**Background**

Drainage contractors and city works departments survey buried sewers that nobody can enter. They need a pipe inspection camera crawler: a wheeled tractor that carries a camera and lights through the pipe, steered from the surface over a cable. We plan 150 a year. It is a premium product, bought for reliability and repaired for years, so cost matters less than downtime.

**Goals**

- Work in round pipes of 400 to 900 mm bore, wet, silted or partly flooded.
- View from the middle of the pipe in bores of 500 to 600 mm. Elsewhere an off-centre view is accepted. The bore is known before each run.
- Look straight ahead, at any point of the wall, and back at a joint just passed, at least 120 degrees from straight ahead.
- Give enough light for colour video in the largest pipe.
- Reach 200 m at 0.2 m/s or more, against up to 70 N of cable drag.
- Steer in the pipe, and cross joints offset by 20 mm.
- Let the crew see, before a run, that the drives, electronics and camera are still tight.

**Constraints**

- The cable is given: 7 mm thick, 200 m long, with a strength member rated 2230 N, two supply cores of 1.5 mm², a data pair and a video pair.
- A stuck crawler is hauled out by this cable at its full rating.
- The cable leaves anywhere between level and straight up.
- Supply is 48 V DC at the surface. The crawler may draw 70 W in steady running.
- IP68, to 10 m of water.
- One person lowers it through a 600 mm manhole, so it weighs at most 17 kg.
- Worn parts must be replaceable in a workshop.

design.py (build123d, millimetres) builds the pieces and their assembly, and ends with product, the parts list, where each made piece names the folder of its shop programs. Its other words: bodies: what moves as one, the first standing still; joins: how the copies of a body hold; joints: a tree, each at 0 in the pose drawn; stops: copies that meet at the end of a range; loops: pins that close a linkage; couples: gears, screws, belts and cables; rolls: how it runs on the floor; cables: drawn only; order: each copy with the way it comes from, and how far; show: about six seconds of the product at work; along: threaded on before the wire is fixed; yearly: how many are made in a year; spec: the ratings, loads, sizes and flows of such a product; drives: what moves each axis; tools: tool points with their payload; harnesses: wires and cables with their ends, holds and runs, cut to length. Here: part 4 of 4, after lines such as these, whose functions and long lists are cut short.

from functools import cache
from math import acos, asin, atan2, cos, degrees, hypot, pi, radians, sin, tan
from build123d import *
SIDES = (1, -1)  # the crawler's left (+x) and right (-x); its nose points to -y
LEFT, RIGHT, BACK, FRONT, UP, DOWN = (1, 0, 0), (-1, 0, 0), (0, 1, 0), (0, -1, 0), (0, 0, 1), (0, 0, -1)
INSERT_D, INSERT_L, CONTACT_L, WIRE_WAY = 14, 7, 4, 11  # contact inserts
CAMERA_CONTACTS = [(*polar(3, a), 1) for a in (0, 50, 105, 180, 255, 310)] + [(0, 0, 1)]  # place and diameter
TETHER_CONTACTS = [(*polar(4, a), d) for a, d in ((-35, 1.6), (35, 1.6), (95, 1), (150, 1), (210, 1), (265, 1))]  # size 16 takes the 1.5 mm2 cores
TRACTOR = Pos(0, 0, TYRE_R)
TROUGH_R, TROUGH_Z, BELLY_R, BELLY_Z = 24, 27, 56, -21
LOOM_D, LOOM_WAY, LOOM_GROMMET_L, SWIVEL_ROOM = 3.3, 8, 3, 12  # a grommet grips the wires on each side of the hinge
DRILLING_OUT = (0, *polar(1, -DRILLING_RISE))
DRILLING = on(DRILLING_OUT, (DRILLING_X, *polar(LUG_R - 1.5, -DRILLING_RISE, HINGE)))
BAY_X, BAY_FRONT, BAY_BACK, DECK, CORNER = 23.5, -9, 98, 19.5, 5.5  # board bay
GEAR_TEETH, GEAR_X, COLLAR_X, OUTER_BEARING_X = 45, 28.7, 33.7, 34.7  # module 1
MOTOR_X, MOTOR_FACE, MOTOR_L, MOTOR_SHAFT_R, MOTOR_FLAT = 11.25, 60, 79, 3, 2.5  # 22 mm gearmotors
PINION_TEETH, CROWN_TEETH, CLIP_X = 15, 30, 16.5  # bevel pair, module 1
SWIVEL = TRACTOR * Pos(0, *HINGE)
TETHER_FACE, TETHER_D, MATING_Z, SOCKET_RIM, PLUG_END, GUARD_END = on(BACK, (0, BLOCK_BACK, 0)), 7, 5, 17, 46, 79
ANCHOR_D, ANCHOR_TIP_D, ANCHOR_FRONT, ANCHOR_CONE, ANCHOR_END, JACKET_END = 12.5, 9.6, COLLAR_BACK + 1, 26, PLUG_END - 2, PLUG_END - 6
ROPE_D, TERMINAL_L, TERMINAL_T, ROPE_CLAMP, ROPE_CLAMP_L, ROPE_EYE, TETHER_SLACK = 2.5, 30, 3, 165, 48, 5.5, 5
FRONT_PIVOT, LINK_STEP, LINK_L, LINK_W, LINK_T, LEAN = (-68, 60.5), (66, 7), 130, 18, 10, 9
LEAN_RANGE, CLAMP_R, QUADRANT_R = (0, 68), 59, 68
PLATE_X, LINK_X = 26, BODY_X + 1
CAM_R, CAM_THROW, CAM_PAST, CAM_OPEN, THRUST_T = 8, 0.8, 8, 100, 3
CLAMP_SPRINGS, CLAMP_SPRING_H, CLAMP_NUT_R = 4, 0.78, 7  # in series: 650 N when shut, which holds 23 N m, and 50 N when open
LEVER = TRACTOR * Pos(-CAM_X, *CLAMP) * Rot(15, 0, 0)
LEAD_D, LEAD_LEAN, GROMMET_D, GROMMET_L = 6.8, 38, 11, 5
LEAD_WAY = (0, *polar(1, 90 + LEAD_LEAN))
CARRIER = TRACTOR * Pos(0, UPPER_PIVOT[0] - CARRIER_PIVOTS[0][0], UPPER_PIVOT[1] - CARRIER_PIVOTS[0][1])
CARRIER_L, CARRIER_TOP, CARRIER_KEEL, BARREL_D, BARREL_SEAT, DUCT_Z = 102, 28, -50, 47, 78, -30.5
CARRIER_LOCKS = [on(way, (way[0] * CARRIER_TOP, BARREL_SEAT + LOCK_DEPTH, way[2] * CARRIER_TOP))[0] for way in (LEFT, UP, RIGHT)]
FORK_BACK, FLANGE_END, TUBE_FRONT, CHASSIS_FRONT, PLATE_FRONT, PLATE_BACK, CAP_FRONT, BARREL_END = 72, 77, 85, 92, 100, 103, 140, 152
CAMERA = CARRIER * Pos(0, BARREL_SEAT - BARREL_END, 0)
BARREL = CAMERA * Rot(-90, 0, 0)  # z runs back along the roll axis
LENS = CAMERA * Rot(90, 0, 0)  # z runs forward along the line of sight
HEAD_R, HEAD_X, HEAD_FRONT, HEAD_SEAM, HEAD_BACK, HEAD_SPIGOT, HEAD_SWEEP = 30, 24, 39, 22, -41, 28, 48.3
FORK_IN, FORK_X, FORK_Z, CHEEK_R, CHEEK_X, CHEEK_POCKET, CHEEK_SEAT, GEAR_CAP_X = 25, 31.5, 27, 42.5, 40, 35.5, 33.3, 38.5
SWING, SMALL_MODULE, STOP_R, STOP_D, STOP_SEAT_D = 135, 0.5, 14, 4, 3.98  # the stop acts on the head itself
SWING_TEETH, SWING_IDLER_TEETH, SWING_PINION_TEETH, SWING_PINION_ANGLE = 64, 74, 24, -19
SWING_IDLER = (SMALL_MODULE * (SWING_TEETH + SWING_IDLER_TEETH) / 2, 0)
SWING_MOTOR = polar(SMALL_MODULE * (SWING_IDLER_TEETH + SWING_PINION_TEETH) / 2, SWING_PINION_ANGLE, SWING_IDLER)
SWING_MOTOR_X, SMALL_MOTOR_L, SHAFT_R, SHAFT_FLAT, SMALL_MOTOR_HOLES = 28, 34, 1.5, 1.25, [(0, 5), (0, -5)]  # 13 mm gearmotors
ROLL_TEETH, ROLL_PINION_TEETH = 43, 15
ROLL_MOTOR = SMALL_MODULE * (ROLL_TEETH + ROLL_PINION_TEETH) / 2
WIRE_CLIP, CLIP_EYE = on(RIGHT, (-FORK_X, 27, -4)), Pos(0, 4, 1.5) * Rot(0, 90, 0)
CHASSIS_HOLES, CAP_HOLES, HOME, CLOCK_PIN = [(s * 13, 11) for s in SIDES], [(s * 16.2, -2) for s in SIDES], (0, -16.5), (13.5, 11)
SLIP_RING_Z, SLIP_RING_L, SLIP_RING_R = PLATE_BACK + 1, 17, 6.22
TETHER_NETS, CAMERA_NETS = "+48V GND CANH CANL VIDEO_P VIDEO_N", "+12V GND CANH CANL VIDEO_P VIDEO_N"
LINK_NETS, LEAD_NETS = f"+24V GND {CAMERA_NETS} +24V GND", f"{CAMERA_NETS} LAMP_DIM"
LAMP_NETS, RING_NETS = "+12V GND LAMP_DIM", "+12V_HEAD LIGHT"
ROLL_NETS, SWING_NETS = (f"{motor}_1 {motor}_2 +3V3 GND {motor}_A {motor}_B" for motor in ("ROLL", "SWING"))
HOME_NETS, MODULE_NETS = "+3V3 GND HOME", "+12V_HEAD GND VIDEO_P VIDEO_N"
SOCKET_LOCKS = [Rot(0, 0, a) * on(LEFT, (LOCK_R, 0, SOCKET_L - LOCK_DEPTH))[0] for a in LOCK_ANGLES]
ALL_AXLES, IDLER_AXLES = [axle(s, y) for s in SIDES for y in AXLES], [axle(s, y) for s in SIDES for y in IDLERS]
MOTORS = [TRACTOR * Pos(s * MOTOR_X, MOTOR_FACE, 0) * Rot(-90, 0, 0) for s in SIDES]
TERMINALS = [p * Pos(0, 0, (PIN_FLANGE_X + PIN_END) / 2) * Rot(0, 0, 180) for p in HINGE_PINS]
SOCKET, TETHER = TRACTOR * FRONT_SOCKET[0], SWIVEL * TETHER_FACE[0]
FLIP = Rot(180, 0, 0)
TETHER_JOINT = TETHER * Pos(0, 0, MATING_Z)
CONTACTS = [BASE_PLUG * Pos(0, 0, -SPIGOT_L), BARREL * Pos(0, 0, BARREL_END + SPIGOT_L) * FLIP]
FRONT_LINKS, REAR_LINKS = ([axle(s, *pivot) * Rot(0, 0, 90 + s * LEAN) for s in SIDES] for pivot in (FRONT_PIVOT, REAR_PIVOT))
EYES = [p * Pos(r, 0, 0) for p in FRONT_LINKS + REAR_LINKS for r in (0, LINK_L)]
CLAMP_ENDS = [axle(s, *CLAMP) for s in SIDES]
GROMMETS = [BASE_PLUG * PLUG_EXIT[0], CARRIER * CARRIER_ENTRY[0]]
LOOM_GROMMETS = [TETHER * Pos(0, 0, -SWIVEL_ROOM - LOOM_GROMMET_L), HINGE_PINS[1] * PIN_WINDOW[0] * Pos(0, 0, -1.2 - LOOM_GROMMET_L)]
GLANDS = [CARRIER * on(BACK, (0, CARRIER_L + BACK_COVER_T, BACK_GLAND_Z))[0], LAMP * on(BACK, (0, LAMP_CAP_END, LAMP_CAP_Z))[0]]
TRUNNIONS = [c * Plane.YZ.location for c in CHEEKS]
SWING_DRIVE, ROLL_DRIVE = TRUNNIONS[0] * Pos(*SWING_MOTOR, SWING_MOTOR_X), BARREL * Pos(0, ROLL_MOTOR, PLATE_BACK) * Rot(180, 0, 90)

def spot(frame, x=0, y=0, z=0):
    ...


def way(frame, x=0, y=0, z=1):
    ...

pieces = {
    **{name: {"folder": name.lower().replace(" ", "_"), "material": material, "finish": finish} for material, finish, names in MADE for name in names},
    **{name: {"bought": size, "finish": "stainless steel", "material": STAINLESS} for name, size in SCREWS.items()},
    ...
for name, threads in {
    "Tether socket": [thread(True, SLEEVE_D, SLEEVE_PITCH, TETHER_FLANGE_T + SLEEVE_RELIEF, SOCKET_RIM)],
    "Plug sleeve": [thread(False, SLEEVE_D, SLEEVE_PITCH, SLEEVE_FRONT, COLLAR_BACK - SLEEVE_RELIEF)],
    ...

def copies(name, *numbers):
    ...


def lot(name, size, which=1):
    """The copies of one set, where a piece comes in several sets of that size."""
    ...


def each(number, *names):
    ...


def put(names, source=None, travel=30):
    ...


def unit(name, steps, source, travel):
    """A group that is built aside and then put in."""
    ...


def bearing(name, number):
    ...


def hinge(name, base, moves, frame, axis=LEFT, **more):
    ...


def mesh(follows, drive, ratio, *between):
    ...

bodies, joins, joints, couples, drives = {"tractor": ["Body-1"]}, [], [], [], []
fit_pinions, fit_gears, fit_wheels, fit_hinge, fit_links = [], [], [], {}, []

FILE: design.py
for n, (side, hand) in enumerate(zip(SIDES, ("left", "right")), 1):
    out, inward, keyward = (side, 0, 0), (-side, 0, 0), (0, side, 0)
    cover = f"Gear cover-{n}"

    # the gearmotor, and the pinion in its two bearings
    bodies[f"{hand} motor"] = each(n, "Drive motor shaft", "Bevel pinion", "Pinion bearing inner", "Pinion tail bearing inner")
    joints.append(hinge(f"{hand} motor", "tractor", f"{hand} motor", MOTORS[n - 1], BACK))
    couples.append(mesh(f"{hand} motor", f"{hand} drive", side * CROWN_TEETH / PINION_TEETH, *each(n, "Bevel pinion", "Bevel wheel")))
    drives.append({"joint": f"{hand} drive", "by": each(n, "Drive motor", "Drive motor shaft"), "rated": 3.5, "peak": 4.4, "speed": 195})
    for outer, inner in (bearing("Pinion", n), bearing("Pinion tail", n)):
        joins += [[outer, "Motor bracket-1", "press"], [inner, f"Bevel pinion-{n}", "press"]]
    fit_pinions += [put(bearing("Pinion tail", n), BACK), *unit(f"{hand} pinion", [put(f"Bevel pinion-{n}"), put(bearing("Pinion", n), FRONT)], BACK, 30)]

    # three axles with their gears, bearings and wheels
    fit_cover = []
    for k, place in enumerate(("front", "middle", "rear")):
        a, wheel, body = 3 * n - 2 + k, 2 * n - 1 + k // 2, f"{hand} {place} wheel"
        shaft, feather, inner, extra = {
            "front": (f"Front axle-{n}", f"Gear key-{n}", [f"Front axle bush-{n}"], []),
            "middle": (f"Stub axle-{n}", f"Gear key-{n + 2}", bearing("Body", n), []),
            "rear": (f"Drive axle-{n}", f"Drive key-{n}", bearing("Rib", n), each(n, "Bevel wheel", "Circlip"))}[place]
        if place == "middle":
            outer, (seal, wheel_key) = bearing("Middle", n), each(n + 4, "Axle seal", "Wheel key")
            hub, rubber, *fixing = each(n, "Middle hub", "Middle tyre", "Middle wheel screw")
            fit_wheels = [put(wheel_key, keyward, 10), *unit(body, [put(hub), put(rubber, out)], out, 40), put(fixing, out)] + fit_wheels
        else:
            outer, (seal, wheel_key) = bearing("Cover", wheel), each(wheel, "Axle seal", "Wheel key")
            hub, rubber, *fixing = each(wheel, "Wheel hub", "Wide tyre", "Wheel spacer", "Hub key", "Hub set screw", "Wheel washer", "Wheel screw")
            fixing.append(f"Hub set screw-{wheel + 4}")
            fit_wheels += [put(wheel_key, keyward, 10), *unit(body, [
                put(hub), put(rubber, out, 80), *unit(f"{body} spacer", [put(fixing[0]), put(fixing[1], keyward)], inward, 30), put(fixing[2], keyward, 60),
                put(fixing[5], UP, 60)], out, 40), put(fixing[3], out, 80), put(fixing[4], out, 110)]
        bodies[body] = [shaft, feather, *inner[1:], *extra, f"Axle gear-{a}", outer[1], wheel_key, hub, rubber, *fixing]
        joints.append(hinge(f"{hand} drive" if place == "rear" else body, "tractor", body, ALL_AXLES[a - 1] * Pos(0, 0, GEAR_X)))
        joins += [[inner[0], "Body-1", "press"], [outer[0], cover, "press"], [seal, cover, "press"], [wheel_key, shaft, "press"], [rubber, hub, "overmould"]]
        fit_gears += [put(inner, out, 50), *[put(f"Front axle washer-{n}", out)] * (place == "front"), *unit(f"{hand} {place} axle", [
            put(shaft), put(feather, keyward), *[put(name, inward, 45) for name in (f"Axle gear-{a}", *extra)]], out, 50)]
        fit_cover += [put(outer, inward), put(seal, out)]

    # two idlers carry the drive forward
    for i, a, place, behind, ahead in ((2 * n, 3 * n, "rear", "drive", "middle wheel"), (2 * n - 1, 3 * n - 1, "front", "middle wheel", "front wheel")):
        body = f"{hand} {place} idler"
        bodies[body] = gear, bush = each(i, "Idler gear", "Idler bush")
        joints.append(hinge(body, "tractor", body, IDLER_AXLES[i - 1] * Pos(0, 0, GEAR_X)))
        couples += [mesh(body, f"{hand} {behind}", -1, gear, f"Axle gear-{a}"), mesh(f"{hand} {ahead}", body, -1, f"Axle gear-{a - 1}", gear)]
        joins += [[f"Idler pin-{i}", "Body-1", "press"], [bush, gear, "press"]]
        fit_gears += [put(f"Idler pin-{i}", out), *unit(body, [put(gear), put(bush, out)], out, 40)]
    fit_gears += unit(f"{hand} cover", [put(cover), *fit_cover, put(f"Gear cover O-ring-{n}", inward)], out, 40)
    fit_gears.append(put(lot("Gear cover screw", 12, n), out))

    # the hinge pin, and the rope's eye on its end
    bodies[f"{hand} rope eye"] = [f"Rope terminal-{n}"]
    joints.append(hinge(f"{hand} rope eye", "tractor", f"{hand} rope eye", TERMINALS[n - 1], slack=True))
    seals = [put(name, inward) for name in (f"Lug O-ring-{n}", *lot("Hinge O-ring", 2, n)[::-1])] + [put("Loom grommet-2", way(LOOM_GROMMETS[1]))] * (hand == "right")
    fit_hinge[hand] = [*unit(f"hinge pin {n}", [put(f"Hinge pin-{n}"), *seals], out, 40),
                       put(lot("Hinge pin screw", 2, n), out), *[put(name, out) for name in each(n, "Rope terminal", "Rope washer", "Rope screw")]]

    # this side's links
    for name, eyes, screws in (("Front link", n, each(n, "Front pivot screw", "Pivot screw")), ("Rear link", n + 2, copies("Pivot screw", n + 2, n + 4))):
        joins += [[bush, f"{name}-{n}", "press"] for bush in lot("Link bush", 2, eyes)]
        fit_links += [*unit(f"{hand} {name.lower()}", [put(f"{name}-{n}"), put(lot("Link bush", 2, eyes), inward)], out, 30),
                      put(lot("Pivot sleeve", 2, eyes), out), put(screws, out)]
    fit_links.append(put(f"Pivot nut-{n}", inward, 10))
    bodies[f"{hand} front link"] = [f"Front link-{n}", *lot("Link bush", 2, n)]
    joints.append(hinge(f"{hand} front link", "tractor", f"{hand} front link", FRONT_LINKS[n - 1] * Pos(0, 0, LINK_X)))

LENS_STACK = ("Lamp window O-ring", "Lamp window", "Lamp optic", "Lamp ring")
bodies |= {
    # the rope clamp is squeezed onto the tether and hangs on the two wire ropes; it is listed with the swivel
    "tether swivel": [*each(1, "Swivel", "Tether socket", "Tether socket insert", "Tether plug insert", "Tether plug", "Tether O-ring", "Plug sleeve", "Bend guard", "Rope clamp"),
                      *lot("Tether socket screw", 4), "Socket O-ring-2", *each(1, "Loom grommet", "Aramid anchor")],
    "rear links": [*lot("Rear link", 2), *lot("Link bush", 4, 2), *lot("Friction washer", 2), *lot("Thrust washer", 2), "Clamp tube-1"],
    "clamp bolt": [*each(1, "Clamp bolt", "Clamp nut", "Nut lock screw"), *lot("Clamp spring", CLAMP_SPRINGS)],
    "clamp lever": ["Clamp lever-1"],
    "carrier": [
        *each(1, "Carrier", "Carrier cover", "Carrier O-ring"), *lot("Carrier cover screw", 4), *lot("Camera lock screw", 3), *each(2, "Lead grommet", "Gland screw"), *lot("Cable gland", 2),
        *copies("Pivot sleeve", 2, 4, 6, 8), *lot("Pivot screw", 4), *each(2, "Socket insert", "Plug insert", "Clocking pin"), *lot("Purge screw", 2),
        *each(1, "Lamp bracket", "Lamp foot", "Lamp housing", "Lamp board", "Lamp O-ring", "Lamp bezel", "Lamp cap", "Lamp cap O-ring"), *[c for name in LENS_STACK for c in lot(name, 3)],
        "Spigot O-ring-2", *lot("Lamp bracket screw", 2), *lot("Lamp mounting screw", 2), *lot("Lamp foot screw", 2), *lot("Lamp board screw", 2), *lot("Lamp screw", 6),
        *each(1, "Roll housing", "Home sensor", "Roll seal", "Roll motor", "Camera chassis", "Tail bush", "Slip ring stator", "Camera board", "End cap", "Barrel tube"),
        *each(1, "Roll bearing outer", "Knock washer", "Knock shim"), *lot("Camera motor screw", 2, 2), *lot("Chassis screw", 2), *lot("Camera board screw", 2), *lot("End cap screw", 2),
        *lot("Barrel O-ring", 2), *lot("End cap O-ring", 2), *lot("Barrel screw", 2), *lot("Stator screw", 2)],
    # roll gear and swing gear slip on their shafts under overload only, and are listed with them
    "fork": [
        *each(1, "Fork", "Wire clip", "Wire clip screw", "Stop pin", "Bearing spacer", "Idler stud", "Swing motor", "Camera valve", "Camera indicator", "Camera indicator lens", "Roll shaft", "Flange O-ring", "Home magnet", "Roll gear", "Slip ring rotor"),
        "Roll bearing inner-1", *each(2, "Clutch spring", "Clutch nut"), *lot("Flange screw", 4), *lot("Cheek screw", 10),
        *[c for name in ("Swing bearing outer", "Camera motor screw", "Cheek", "Cheek O-ring", "Gear cap", "Gear cap screw") for c in lot(name, 2)]],
    "head": [
        *each(1, "Lens housing", "Camera module", "Light ring", "Light baffle", "Bezel O-ring", "Bezel", "Window O-ring", "Window", "Window ring", "Drive trunnion", "Wire trunnion",
              "Swing gear", "Clutch spring", "Clutch nut"), *lot("Light pane", 6),
        *[c for name in ("Light ring screw", "Bezel screw", "Trunnion O-ring", "Swing bearing inner") for c in lot(name, 2)]],
    "roll motor": each(1, "Roll motor shaft", "Roll pinion"),
    "swing idler": ["Swing idler-1"],
    "swing motor": each(1, "Swing motor shaft", "Swing pinion"),
}
ELEVATOR_RANGE = [lean - LEAN for lean in LEAN_RANGE]
joints += [
    hinge("tether swivel", "tractor", "tether swivel", SWIVEL, range=[0, 90], slack=True),  # follows the tether, and rests on its lower stop
    hinge("elevator", "tractor", "rear links", REAR_LINKS[0], range=ELEVATOR_RANGE, after={"clamp": -CAM_OPEN}, holds_by=["Friction washer-1", "Left side plate-1"]),
    hinge("clamp bolt", "rear links", "clamp bolt", CLAMP_ENDS[0], after={"clamp": -CAM_OPEN}, holds_by=["Clamp spring-1", "Thrust washer-1"]),
    hinge("clamp", "clamp bolt", "clamp lever", LEVER, way(LEVER), range=[-CAM_OPEN, 0], holds_by=["Clamp lever-1", "Thrust washer-2"]),
    hinge("carrier pivot", "rear links", "carrier", EYES[5]),
    hinge("camera roll", "carrier", "fork", BARREL * Pos(0, 0, TUBE_FRONT), BACK),
    hinge("camera swing", "fork", "head", CAMERA, range=[-SWING, SWING]),
    hinge("roll motor", "carrier", "roll motor", ROLL_DRIVE, BACK),
    hinge("swing idler", "fork", "swing idler", TRUNNIONS[0] * Pos(*SWING_IDLER, FORK_X)),
    hinge("swing motor", "fork", "swing motor", SWING_DRIVE),
]
couples += [
    mesh("roll motor", "camera roll", -ROLL_TEETH / ROLL_PINION_TEETH, "Roll pinion-1", "Roll gear-1"),
    mesh("swing idler", "camera swing", -SWING_TEETH / SWING_IDLER_TEETH, "Swing idler-1", "Swing gear-1"),
    mesh("swing motor", "swing idler", -SWING_IDLER_TEETH / SWING_PINION_TEETH, "Swing pinion-1", "Swing idler-1"),
]
drives += [
    {"joint": "camera roll", "by": each(1, "Roll motor", "Roll motor shaft"), "rated": 0.55, "peak": 0.68, "speed": 40},
    {"joint": "camera swing", "by": each(1, "Swing motor", "Swing motor shaft"), "rated": 0.4, "peak": 0.55, "speed": 40},
]
joins += [[name, host, kind] for kind, host, names in (
    # trunnions, stop pin and swing bearings go in with retaining compound, which also seals them
    ("press", "Lens housing-1", each(1, "Drive trunnion", "Wire trunnion")),
    ("press", "Fork-1", ["Stop pin-1", *lot("Swing bearing outer", 2)]), ("glue", "Fork-1", ["Idler stud-1"]),
    ("press", "Wire trunnion-1", ["Swing bearing inner-2"]), ("press", "Motor bracket-1", lot("Motor plate dowel", 2)),
    ("press", "Roll housing-1", each(1, "Roll seal", "Roll bearing outer")),
    ("glue", "Swing motor shaft-1", ["Swing pinion-1"]), ("glue", "Roll motor shaft-1", ["Roll pinion-1"]),  # retaining compound; the flat drives
    ("press", "Camera chassis-1", ["Tail bush-1"]), ("press", "Camera socket-1", ["Clocking pin-1"]), ("press", "Carrier-1", ["Clocking pin-2"]),
    ("glue", "Swivel-1", ["Loom grommet-1"]), ("glue", "Hinge pin-2", ["Loom grommet-2"]),
    # clutch nuts and lid studs take high-strength thread lock
    ("glue", "Drive trunnion-1", ["Clutch nut-1"]), ("glue", "Roll shaft-1", ["Clutch nut-2"]), ("glue", "Lid-1", lot("Lid stud", 2)),
    # the gear caps and their screws are bedded in sealant
    ("glue", "Cheek-1", ["Gear cap-1"]), ("glue", "Cheek-2", ["Gear cap-2"]),
    # contact inserts are potted in epoxy, but for the elevator plug's, which comes out with its lead
    ("glue", "Tether socket-1", ["Tether socket insert-1"]), ("glue", "Camera socket-1", ["Socket insert-1"]), ("glue", "Carrier-1", ["Socket insert-2"]),
    ("glue", "Tether plug-1", ["Tether plug insert-1", "Aramid anchor-1", "Bend guard-1"]), ("glue", "End cap-1", ["Plug insert-2"]),
    ("glue", "Bezel-1", lot("Light pane", 6)), ("glue", "Body-1", lot("Gap pad", 3)),
    ("glue", "Roll shaft-1", ["Home magnet-1"]), ("glue", "Roll housing-1", ["Home sensor-1"]),
) for name in names]

# the head is filled and closed in the fork, once its leads are threaded through the trunnion
close_head = [
    *unit("lens unit", [put("Camera module-1"), put("Light ring-1", FRONT), put("Light baffle-1", FRONT)], FRONT, 80), put(lot("Light ring screw", 2), FRONT),
    *unit("bezel", [put("Bezel-1"), *[put(name, FRONT) for name in each(1, "Window O-ring", "Window", "Window ring")], put(lot("Light pane", 6), FRONT)], FRONT, 30),
    *[{**put(f"Bezel screw-{n}"), "path": [[0, 18, 0], [0, 0, 20 * side]]} for n, side in enumerate(SIDES, 1)]]
build_camera = [
    put("Fork-1"), put(each(1, "Swing motor", "Swing motor shaft"), RIGHT, 80), put(lot("Camera motor screw", 2), LEFT), put("Swing pinion-1", LEFT), put("Idler stud-1", LEFT),
    *unit("head", [put("Lens housing-1"), put("Bezel O-ring-1", FRONT)], FRONT, 90),
    *[step for n, name, out in ((1, "Drive trunnion", LEFT), (2, "Wire trunnion", RIGHT)) for step in (
        *unit(name.lower(), [put(f"{name}-1"), put(f"Trunnion O-ring-{n}", out)], out, 30), put(bearing("Swing", n), out))],
    put("Stop pin-1", LEFT), put("Swing gear-1", LEFT), put("Clutch spring-1", LEFT), put("Clutch nut-1", LEFT), put("Swing idler-1", LEFT),
    put("Wire clip-1", RIGHT), put("Wire clip screw-1", RIGHT), *close_head,
    put("Flange O-ring-1", BACK), put("Roll shaft-1", BACK), put(lot("Flange screw", 4), BACK, 40), put("Home magnet-1", BACK),
    *unit("roll housing", [put("Roll housing-1"), put(bearing("Roll", 1), BACK), put("Roll seal-1", FRONT), put("Knock shim-1", FRONT), put("Knock washer-1", FRONT),
                           put("Home sensor-1", BACK), put("Barrel O-ring-1", BACK)], BACK, 40),
    put("Bearing spacer-1", BACK), put("Roll gear-1", BACK), put("Clutch spring-2", BACK), put("Clutch nut-2", BACK),
    *unit("camera chassis", [put("Camera chassis-1"), put("Tail bush-1", BACK), put(each(1, "Roll motor", "Roll motor shaft"), BACK, 60), put(lot("Camera motor screw", 2, 2), FRONT), put("Roll pinion-1", FRONT)], BACK, 30),
    # for service the slip ring draws out whole, once its two screws are eased and its leads' contacts unlatched from their plugs
    put(lot("Chassis screw", 2), BACK, 60), put(each(1, "Slip ring stator", "Slip ring rotor"), BACK, 60), put("Stator screw-1", LEFT), put("Stator screw-2", RIGHT),
    put("Camera board-1", UP), put(lot("Camera board screw", 2), UP),
    *unit("end cap", [put("End cap-1"), put("Plug insert-2", BACK), put("Spigot O-ring-2", BACK), put(["Barrel O-ring-2", *lot("End cap O-ring", 2)], FRONT)], BACK, 30), put(lot("End cap screw", 2), BACK, 40),
    put("Barrel tube-1", BACK, 100), put("Barrel screw-1", UP), put("Barrel screw-2", DOWN),
    *[step for n, out, inward in ((1, LEFT, RIGHT), (2, RIGHT, LEFT)) for step in (
        *unit(f"cheek {n}", [put(f"Cheek-{n}"), put(f"Cheek O-ring-{n}", inward), put(f"Gear cap-{n}", out), put(f"Gear cap screw-{n}", out)], out, 30), put(lot("Cheek screw", 5, n), out))],
    put("Camera valve-1", UP), put(each(1, "Camera indicator", "Camera indicator lens"), UP)]
build_lamp = [
    put("Lamp housing-1"), put("Lamp board-1", FRONT), put(lot("Lamp board screw", 2), FRONT), put("Lamp O-ring-1", FRONT),
    *unit("lamp bezel", [put("Lamp bezel-1"), *[put(lot(name, 3), BACK) for name in LENS_STACK]], FRONT, 30), put(lot("Lamp screw", 4), BACK, 60), put(lot("Purge screw", 2), UP),
    put("Lamp foot-1", DOWN), put(lot("Lamp foot screw", 2), DOWN), put("Lamp bracket-1", FRONT), put(lot("Lamp mounting screw", 2), FRONT)]
build_drive = [
    put("Motor bracket-1"), *fit_pinions, put(lot("Motor plate dowel", 2), FRONT),
    *unit("gearmotors", [put("Motor plate-1"), *[put(each(n, "Drive motor", "Drive motor shaft"), FRONT) for n in (1, 2)], put(lot("Motor screw", 6), BACK)], FRONT, 30),
    put(lot("Motor plate screw", 2), FRONT, 90)]
order = [
    put("Body-1"), *unit("drive unit", build_drive, DOWN, 60), put(lot("Bracket screw", 4), UP, 50), *fit_gears,
    *unit("motor cover", [put("Motor cover-1"), put("Motor cover O-ring-1", UP)], DOWN, 30), put(lot("Motor cover screw", 4), DOWN),
    # swivel: with the right pin alone in, each straight leg of the wire way is open at one end. A draw wire goes down the drilling from the empty bay,
    # is hooked through the left lug and then through the swivel's back, and pulls in the wires, ready soldered to the socket; the left pin comes last
    put("Drilling plug-1", DRILLING_OUT), *unit("swivel", [put("Swivel-1"), put("Loom grommet-1", BACK), put("Socket O-ring-2", BACK)], BACK, 50), *fit_hinge["right"],
    *unit("tether socket", [put("Tether socket-1"), put("Tether socket insert-1", BACK)], BACK, 30), put(lot("Tether socket screw", 4), BACK),
    *fit_hinge["left"],
    # camera socket, boards and lid
    put("Socket O-ring-1", FRONT, 110), *unit("camera socket", [put("Camera socket-1"), put(each(1, "Socket insert", "Clocking pin"), FRONT)], FRONT, 110),
    put(lot("Camera socket screw", 4), FRONT, 110),
    put([*lot("Board spacer", 6), *lot("Gap pad", 3)], UP), put(each(1, "Motor board", "Power board"), UP, 40), put(lot("Board screw", 6), UP, 40),

    *unit("lid", [put("Lid-1"), put("Lid O-ring-1", DOWN), put(lot("Stud O-ring", 2), UP), put(lot("Lid stud", 2), UP), put("Fill valve-1", UP), put(each(1, "Pressure indicator", "Indicator lens"), UP)], UP, 30),
    put(lot("Lid screw", 8), UP), put("Valve cap-1", UP),
    # elevator: the lead is pushed through gland and shell and soldered to the bare insert, then drawn back, and the gland tightened
    *unit("elevator plug", [put("Plug insert-1"), put("Elevator plug-1", FRONT), put(lot("Insert screw", 2), BACK), put("Spigot O-ring-1", BACK),
                            put("Lead grommet-1", LEAD_WAY), put("Gland screw-1", LEAD_WAY)], FRONT, 110),
    *[put(f"Socket lock screw-{n}", way(SOCKET * p)) for n, p in enumerate(SOCKET_LOCKS, 1)], put("Clamp shoe-1", FRONT, 50),
    *unit("elevator base", [put("Left side plate-1"), put(each(1, "Nose bar", "Cross bar", "Stud bridge"), RIGHT), put(lot("Side plate screw", 6), LEFT),
                            put("Right side plate-1", RIGHT), put(lot("Side plate screw", 6, 2), RIGHT)], UP, 40),
    put(["Shoe screw-1", *lot("Bridge screw", 2), *lot("Steady screw", 2)], UP, 40), put("Clamp tube-1", UP), put("Friction washer-1", LEFT), put("Friction washer-2", RIGHT),
    *fit_links[:2],
    *unit("carrier", [put("Carrier-1"), put(each(2, "Socket insert", "Clocking pin"), FRONT, 110), put("Lead grommet-2", way(GROMMETS[1]))], UP, 60), *fit_links[2:],
    put("Gland screw-2", way(GROMMETS[1])),
    put("Thrust washer-2", RIGHT), put(each(1, "Clamp bolt", "Clamp lever"), RIGHT, 130), put("Thrust washer-1", LEFT),
    *[put(name, LEFT) for name in lot("Clamp spring", CLAMP_SPRINGS)], put("Clamp nut-1", LEFT), put("Nut lock screw-1", BACK),
    # lamp and camera
    *unit("lamp", build_lamp, UP, 40), put(lot("Lamp bracket screw", 2), FRONT),
    *unit("lamp cap", [put("Lamp cap-1"), put("Lamp cap O-ring-1", FRONT), put("Cable gland-2", BACK)], BACK, 30), put(copies("Lamp screw", 5, 6), BACK, 40),
    *unit("carrier cover", [put("Carrier cover-1"), put("Carrier O-ring-1", FRONT), put("Cable gland-1", BACK)], BACK, 30), put(lot("Carrier cover screw", 4), BACK),
    *unit("camera", build_camera, FRONT, 120), *[put(f"Camera lock screw-{n}", way(p)) for n, p in enumerate(CARRIER_LOCKS, 1)],
    # wheels and tether
    *fit_wheels,
    *unit("tether plug", [put("Tether plug insert-1"), put("Tether plug-1", BACK, 60), {**put("Aramid anchor-1"), "in_place": "poured"}, put("Tether O-ring-1", FRONT)], BACK, 30),
    put("Plug sleeve-1", BACK, 60), put("Bend guard-1", BACK), put("Rope clamp-1", BACK),
]


# 48 V, 1.7 A (2.2 peak): from the control unit, whose stop button and overcurrent trip cut it, to the power board (fuse 3 A); 200 m of 1.5 mm2 leave 40 V (38 at peak)
# 24 V, 2 A (2.5 peak):   power board > motor board, on two pins a pole; a DRV8871 (limit 1.25 A) for each drive motor;
#              what the motors feed back is clamped from 29 V by an SMCJ26A, and above 27 V the controller brakes them in their bridges
# 12 V, 1 A (fuse 1.5 A): power board > motor board > elevator lead > lamp board (0.35 A) and camera board (0.6 A)
#              the motor board's controller switches and dims the lamp by pulses on LAMP_DIM, the seventh contact of the camera socket;
#              camera board: a DRV8871 (limit 0.5 A) each for roll and swing, a MOSFET for the light ring;
#              swing motor, and module and ring behind a fuse of 0.5 A, through the slip ring
# 3.3 V:       from a step-down converter on each of the motor and camera boards, for the controllers, both encoders, and the home and pressure sensors
# The cables are of twisted pairs, and the long looms are twisted pair by pair; only the short links at the boards lie straight.
# In the hinge the fine-stranded wires lie loose, laid with the swivel half raised: 45 degrees each way in 21 mm are 2100 a metre, and they bear 3500.
COLOURS = {"+48V": "red", "+24V": "orange", "+12V": "red", "+12V_HEAD": "red", "+3V3": "pink", "GND": "black", "CANH": "yellow", "CANL": "green", "VIDEO_P": "white", "VIDEO_N": "blue",
           "HOME": "white", "LIGHT": "grey", "LAMP_DIM": "grey", "1": "brown", "2": "violet", "A": "yellow", "B": "green"}
SIGNAL_AMPS = 0.02


def colour(net):
    return COLOURS.get(net) or COLOURS[net[-1]]


def wires(nets, start, end, size, amps, first=1, first_there=1):
    """Pin to pin; the first two carry the load."""
    return [[net, f"{start}.{first + k}", f"{end}.{first_there + k}", f"{size} {colour(net)}", amps if k < 2 else SIGNAL_AMPS] for k, net in enumerate(nets.split())]


def cable(kind, d, start, end, nets, amps, supply_size=""):
    return {"kind": kind, "d": d, "from": start, "to": end,
            "cores": [[net, str(k), str(k), colour(net) + supply_size * (k <= 2), amps if k <= 2 else SIGNAL_AMPS] for k, net in enumerate(nets.split(), 1)]}


def contacts(insert, face, by="lead", layout=CAMERA_CONTACTS):
    """The back of a contact insert: potted-in leads, or solder cups for a cable."""
    pins = {str(k): spot(face, x, -y if "plug" in insert.lower() else y, -INSERT_L) for k, (x, y, d) in enumerate(layout, 1)}
    return {"on": insert, "by": by, "at": spot(face, z=-INSERT_L), "out": way(face, z=-1), "pins": pins}


def header(board_name, ref, **more):
    return {"board": f"{board_name}-1", "ref": ref, **more}


def leads(copy, frame, point, out):
    return {"on": copy, "by": "lead", "at": spot(frame, *point), "out": way(frame, *out)}


def jacket_end(frame, z, body):
    return {"by": "strip", "at": spot(frame, z=z), "along": way(frame), "body": body}


def grip(copy, frame, z, **more):
    return {"by": copy, "at": spot(frame, z=z), "along": way(frame), **more}


def led(frame, *points):
    return [spot(frame, *p) for p in points]


def twisted(*via):
    return {"cover": "twisted", "via": list(via)}


def head_plug(out, mate):
    """One half of the plug pair in the fork's motor room."""
    return {"by": "PicoBlade 6", "at": spot(CAMERA, -12, SWING_MOTOR[0], 9), "out": list(out), "row": list(BACK), "body": "fork", "mates": mate, "fitted_in_place": True}


def in_drilling(depth):
    return spot(TRACTOR * DRILLING[0], z=-depth)


GUARD_GRIP, CLAMP_GRIP, LEAD_GRIP = PLUG_END + 18, ROPE_CLAMP + ROPE_CLAMP_L / 2, -7.5
harnesses = [
    {"name": "Tether", "after": "Tether plug insert-1",
     "ends": {"plug": contacts("Tether plug insert-1", TETHER_JOINT * FLIP, "solder", TETHER_CONTACTS),
              "jacket": jacket_end(TETHER, JACKET_END, "tether swivel"), "reel": {"by": "open", "at": [260, 425, 5], "out": [-0.98, -0.2, 0]}},
     "holds": {"guard": grip("Bend guard-1", TETHER, GUARD_GRIP), "clamp": grip("Rope clamp-1", TETHER, CLAMP_GRIP)},
     "runs": [["plug", JACKET_END - MATING_Z - INSERT_L, "jacket", GUARD_GRIP - JACKET_END, "guard",
               CLAMP_GRIP - GUARD_GRIP + TETHER_SLACK, spot(TETHER, 0, 13, (GUARD_END + ROPE_CLAMP) / 2), "clamp", 332, [14, 404, 66], [50, 412, 26], [100, 410, 6], "reel"]],
     "wires": wires(TETHER_NETS, "plug", "jacket", "1.5 mm2 PTFE", 1.7)[:2] + wires(TETHER_NETS, "plug", "jacket", "AWG26 flex", 1.7)[2:],
     "cables": [cable("3x2x0.34 aramid-reinforced dark grey cable", TETHER_D, "jacket", "reel", TETHER_NETS, 1.7, " 1.5 mm2")]},
    {"name": "Swivel loom", "after": "Hinge pin screw-3",
     "ends": {"socket": {**contacts("Tether socket insert-1", TETHER_JOINT, layout=TETHER_CONTACTS), "after": "@tether socket"},
              "board": header("Power board", "J1", fitted_in_place=True, after="Board screw-1")},
     "holds": {name: grip(f"Loom grommet-{n}", LOOM_GROMMETS[n - 1], LOOM_GROMMET_L / 2) for n, name in enumerate(("swivel", "pin"), 1)},
     "runs": [["socket", 12, "swivel", 43, *led(SWIVEL, (0, 10, 0), (-9, 0, 0), (-16, 1, -0.5)), "pin"],
              twisted("pin", 68, in_drilling(44), *led(TRACTOR, (-18.5, 94, 31), (-18, 82, 38)), "board")],
     "wires": wires(TETHER_NETS, "socket", "board", "AWG26 flex", 0.85) + wires("+48V GND", "socket", "board", "AWG26 flex", 0.85, 1, 7)},
    {"name": "Board link", "after": "Board screw-1",
     "ends": {"power": header("Power board", "J2"), "motor": header("Motor board", "J1")},
     "runs": [["power", 18, "motor"]],
     "wires": [wire for nets, pin_1 in (("+24V GND", 1), (CAMERA_NETS, 3), ("+24V GND", 9)) for wire in wires(nets, "power", "motor", "AWG26 flex", 1, pin_1, pin_1)]},
    *[{"name": f"{hand.title()} motor leads", "after": "Board screw-1",
       "ends": {"motor": leads(f"Drive motor-{n}", TRACTOR, (side * 3.4, MOTOR_FACE - MOTOR_L + 3, 7.7), (-side * 0.2, 0.9, 0.4)), "board": header("Motor board", f"J{n + 2}", keyed="by its side")},
       "runs": [["motor", 65, *led(TRACTOR, (side * 3, -8, 11), (side * 6, -4, 18), (side * 12, 2, 34)), "board"]],
       "wires": wires(f"{hand}_1 {hand}_2", "motor", "board", "AWG24 flex", 1)} for n, side, hand in ((1, 1, "LEFT"), (2, -1, "RIGHT"))],
    {"name": "Front loom", "after": "Board screw-1",
     "ends": {"socket": contacts("Socket insert-1", CONTACTS[0]), "board": header("Motor board", "J2", fitted_in_place=True)},
     "runs": [twisted("socket", 46, *led(TRACTOR, (0, BAY_FRONT, TROUGH_Z + 1), (0, 8, 38)), "board")],
     "wires": wires(LEAD_NETS, "socket", "board", "AWG26 flex", 1)},
    {"name": "Elevator lead", "after": "Plug insert-1",
     "ends": {"plug": contacts("Plug insert-1", CONTACTS[0] * FLIP, "solder"), "foot": jacket_end(GROMMETS[0], -13, "tractor"), "head": jacket_end(GROMMETS[1], -13, "carrier"),
              "socket": {**contacts("Socket insert-2", CONTACTS[1], "solder"), "after": "@lamp"}, "cover": jacket_end(GLANDS[0], -2, "carrier"), "cap": jacket_end(GLANDS[1], -7, "carrier"),
              "lamp": header("Lamp board", "J1", fitted_in_place=True, after="@lamp")},
     "holds": {**{name: grip(f"Lead grommet-{n}", GROMMETS[n - 1], LEAD_GRIP, after=f"Gland screw-{n}") for n, name in enumerate(("lower", "upper"), 1)},
               "cover gland": grip("Cable gland-1", GLANDS[0], 9), "cap gland": grip("Cable gland-2", GLANDS[1], 9)},
     "runs": [["plug", 16, "foot", 5.5, "lower", 146, "upper", 5.5, "head"],
              twisted("head", 129, *led(CARRIER, (0, 24, DUCT_Z + 1), (0, CARRIER_L - 2, DUCT_Z), (0, CARRIER_L + 6, -15)), "socket"),
              ["socket", 24, "cover", 11, "cover gland", 115, "cap gland", 16, "cap", 55, "lamp"]],
     "wires": [*wires(LEAD_NETS, "plug", "foot", "AWG26 flex", 1), *wires(LEAD_NETS, "head", "socket", "AWG26 flex", 1),
               *wires("+12V GND", "socket", "cover", "AWG26 flex", 0.35), *wires("LAMP_DIM", "socket", "cover", "AWG26 flex", SIGNAL_AMPS, 7, 3),
               *wires(LAMP_NETS, "cap", "lamp", "AWG26 flex", 0.35)],
     "cables": [cable("4x2x0.14 robot cable", LEAD_D, "foot", "head", LEAD_NETS, 1), cable("3x0.14 cable", 4.2, "cover", "cap", LAMP_NETS, 0.35)]},
    {"name": "Camera loom", "after": "@end cap",
     "ends": {"plug": contacts("Plug insert-2", CONTACTS[1] * FLIP), "board": header("Camera board", "J1", keyed="on top of the board")},
     "runs": [["plug", 34, "board"]],
     "wires": wires(CAMERA_NETS, "plug", "board", "AWG28 flex", 0.6)},
    {"name": "Home sensor leads", "after": "Camera board screw-1",
     "ends": {"sensor": leads("Home sensor-1", BARREL, (*HOME, CHASSIS_FRONT), UP), "board": header("Camera board", "J2", fitted_in_place=True)},
     "runs": [["sensor", 55, *led(CAMERA, (0, 110, 17), (3, 130, 18), (6, 136, 15)), "board"]],
     "wires": wires(HOME_NETS, "sensor", "board", "AWG32 flex", SIGNAL_AMPS)},
    {"name": "Roll motor leads", "after": "Camera board screw-1",
     "ends": {"motor": leads("Roll motor-1", CAMERA, (6.5, PLATE_BACK + SMALL_MOTOR_L - 3, -ROLL_MOTOR), LEFT), "board": header("Camera board", "J3", keyed="under the board")},
     "runs": [["motor", 30, *led(CAMERA, (12, 135, -8), (9, 136.5, 3)), "board"]],
     "wires": wires(ROLL_NETS, "motor", "board", "AWG32 flex", 0.15)},
    {"name": "Stator leads", "after": "Camera board screw-1",
     "ends": {"stator": leads("Slip ring stator-1", CAMERA, (0, SLIP_RING_Z + SLIP_RING_L, 0), BACK), "board": header("Camera board", "J4")},
     "runs": [["stator", 28, *led(CAMERA, (-4, 131, -2), (-5, 136.5, 3)), "board"]],
     "wires": [*wires(SWING_NETS, "stator", "board", "AWG32 flex", 0.15), *wires(MODULE_NETS, "stator", "board", "AWG32 flex", 0.13, 7, 7),
               *wires(RING_NETS, "stator", "board", "AWG32 flex", 0.12, 11, 11)]},
    {"name": "Rotor leads", "after": "Slip ring rotor-1",
     "ends": {"rotor": leads("Slip ring rotor-1", CAMERA, (0, SLIP_RING_Z - 5, 0), FRONT),
              "motor": {**leads("Swing motor-1", SWING_DRIVE, (0, 0, -SMALL_MOTOR_L), DOWN), "by": "JST SH 6", "row": list(BACK), "fitted_in_place": True},
              "plug": head_plug(LEFT, "Head leads.plug")},
     "holds": {"fork": {"at": spot(CAMERA, 0, SWING_MOTOR[0] + 5, 1), "along": list(FRONT)}},
     "runs": [twisted("rotor", 37, "fork"), ["fork", 34, *led(CAMERA, (-8, SWING_MOTOR[0] - 3, 2), (-19, SWING_MOTOR[0], -3)), "motor"],
              twisted("fork", 50, *led(CAMERA, (10, SWING_MOTOR[0] - 3, 2), (18, SWING_MOTOR[0], 6), (8, SWING_MOTOR[0], 10)), "plug")],
     "wires": [*wires(SWING_NETS, "rotor", "motor", "AWG32 flex", 0.15), *wires(MODULE_NETS, "rotor", "plug", "AWG32 flex", 0.13, 7),
               *wires(RING_NETS, "rotor", "plug", "AWG32 flex", 0.12, 11, 5)]},
    # plugged and tied on the lens unit, and fed out through the trunnion as that goes in
    {"name": "Head leads", "after": "Light ring screw-1",
     "ends": {"plug": head_plug(RIGHT, "Rotor leads.plug"),
              "module": {**leads("Camera module-1", LENS, (8.5, -5, -14), UP), "by": "JST SH 4", "row": list(UP), "after": "Camera module-1"},
              "ring": header("Light ring", "J1", after="Light ring-1")},
     "holds": {"cheek": grip("Wire clip-1", CAMERA * WIRE_CLIP[0] * CLIP_EYE, 0),
               "head": {"tie": "Camera module-1", "at": spot(LENS, -8.1, 0, 10), "along": list(FRONT), "after": "Light ring-1"}},
     "runs": [twisted("plug", 44, *led(CAMERA, (-30, 54, 5)), "cheek", 60, *led(CAMERA, (-34.5, 7, 0), (-28, 0, 0), (-17, 0, 0)), "head"),
              twisted("head", 50, *led(LENS, (-8, -5, 17), (-3, -10.5, 12), (5, -9, -2)), "module"), ["head", 22, "ring"]],
     "wires": [*wires(MODULE_NETS, "plug", "module", "AWG32 flex", 0.13), *wires(RING_NETS, "plug", "ring", "AWG32 flex", 0.12, 5)]},
]

TETHER_PULL = 2230  # the tether's rating of 227 kg
product = {
    "name": "Six-wheel sewer inspection crawler with camera elevator",
    "yearly": 150,
    "pieces": pieces, "bodies": bodies, "joins": joins, "joints": joints, "couples": couples, "drives": drives,
    "loops": [{"between": [f"{hand} front link", "carrier"], "at": spot(EYES[k], z=LINK_X), "axis": list(LEFT)} for hand, k in (("left", 1), ("right", 3))],
    "stops": [
        *[{"joint": "elevator", "at": end, "between": ["Clamp bolt-1", "Left side plate-1"]} for end in ELEVATOR_RANGE],
        *[{"joint": "clamp", "at": end, "between": ["Clamp lever-1", "Clamp bolt-1"]} for end in (-CAM_OPEN, 0)],
        *[{"joint": "tether swivel", "at": end, "between": ["Swivel-1", "Body-1"]} for end in (0, 90)],
        *[{"joint": "camera swing", "at": end, "between": ["Stop pin-1", "Lens housing-1"]} for end in (-SWING, SWING)]],
    "rolls": {"along": list(FRONT), "wheels": [["left front wheel", "Wide tyre-1"], ["left drive", "Wide tyre-2"], ["right front wheel", "Wide tyre-3"], ["right drive", "Wide tyre-4"]]},
    "tools": [{"on": "Window-1", "at": spot(LENS, z=HEAD_FRONT - 2), "payload_kg": 0}],
    "order": order, "harnesses": harnesses,
    "cables": [{"d": ROPE_D, "finish": "stainless steel", "through": [[f"{hand} rope eye", spot(eye, TERMINAL_L), list(BACK)],
                                                                     ["tether swivel", spot(TETHER, side * ROPE_EYE, 0, ROPE_CLAMP), list(BACK)]]}
               for side, hand, eye in zip(SIDES, ("left", "right"), TERMINALS)],
    "show": [
        {"light": True, "seconds": 0.3},
        {"move": {"roll": 300}, "seconds": 1.6},
        {"move": {"camera swing": -75, "camera roll": 45}, "seconds": 1.9},
        {"move": {"camera swing": 0, "camera roll": 120}, "seconds": 1.9},
        {"move": {"clamp": -CAM_OPEN}, "seconds": 0.4},
        {"move": {"elevator": ELEVATOR_RANGE[1], "clamp bolt": -ELEVATOR_RANGE[1] - 20}, "seconds": 1},
        {"move": {"clamp": 0}, "seconds": 0.4}],
    "spec": {"grams": 15000, "volts": 48, "watts": 70, "ip": 68,
             "loads": [{"on": "Tether plug-1", "newtons": TETHER_PULL, "way": list(BACK)},
                       *[{"on": name, "newtons": TETHER_PULL / 2, "way": list(BACK)} for name in lot("Rope terminal", 2)]]},
}
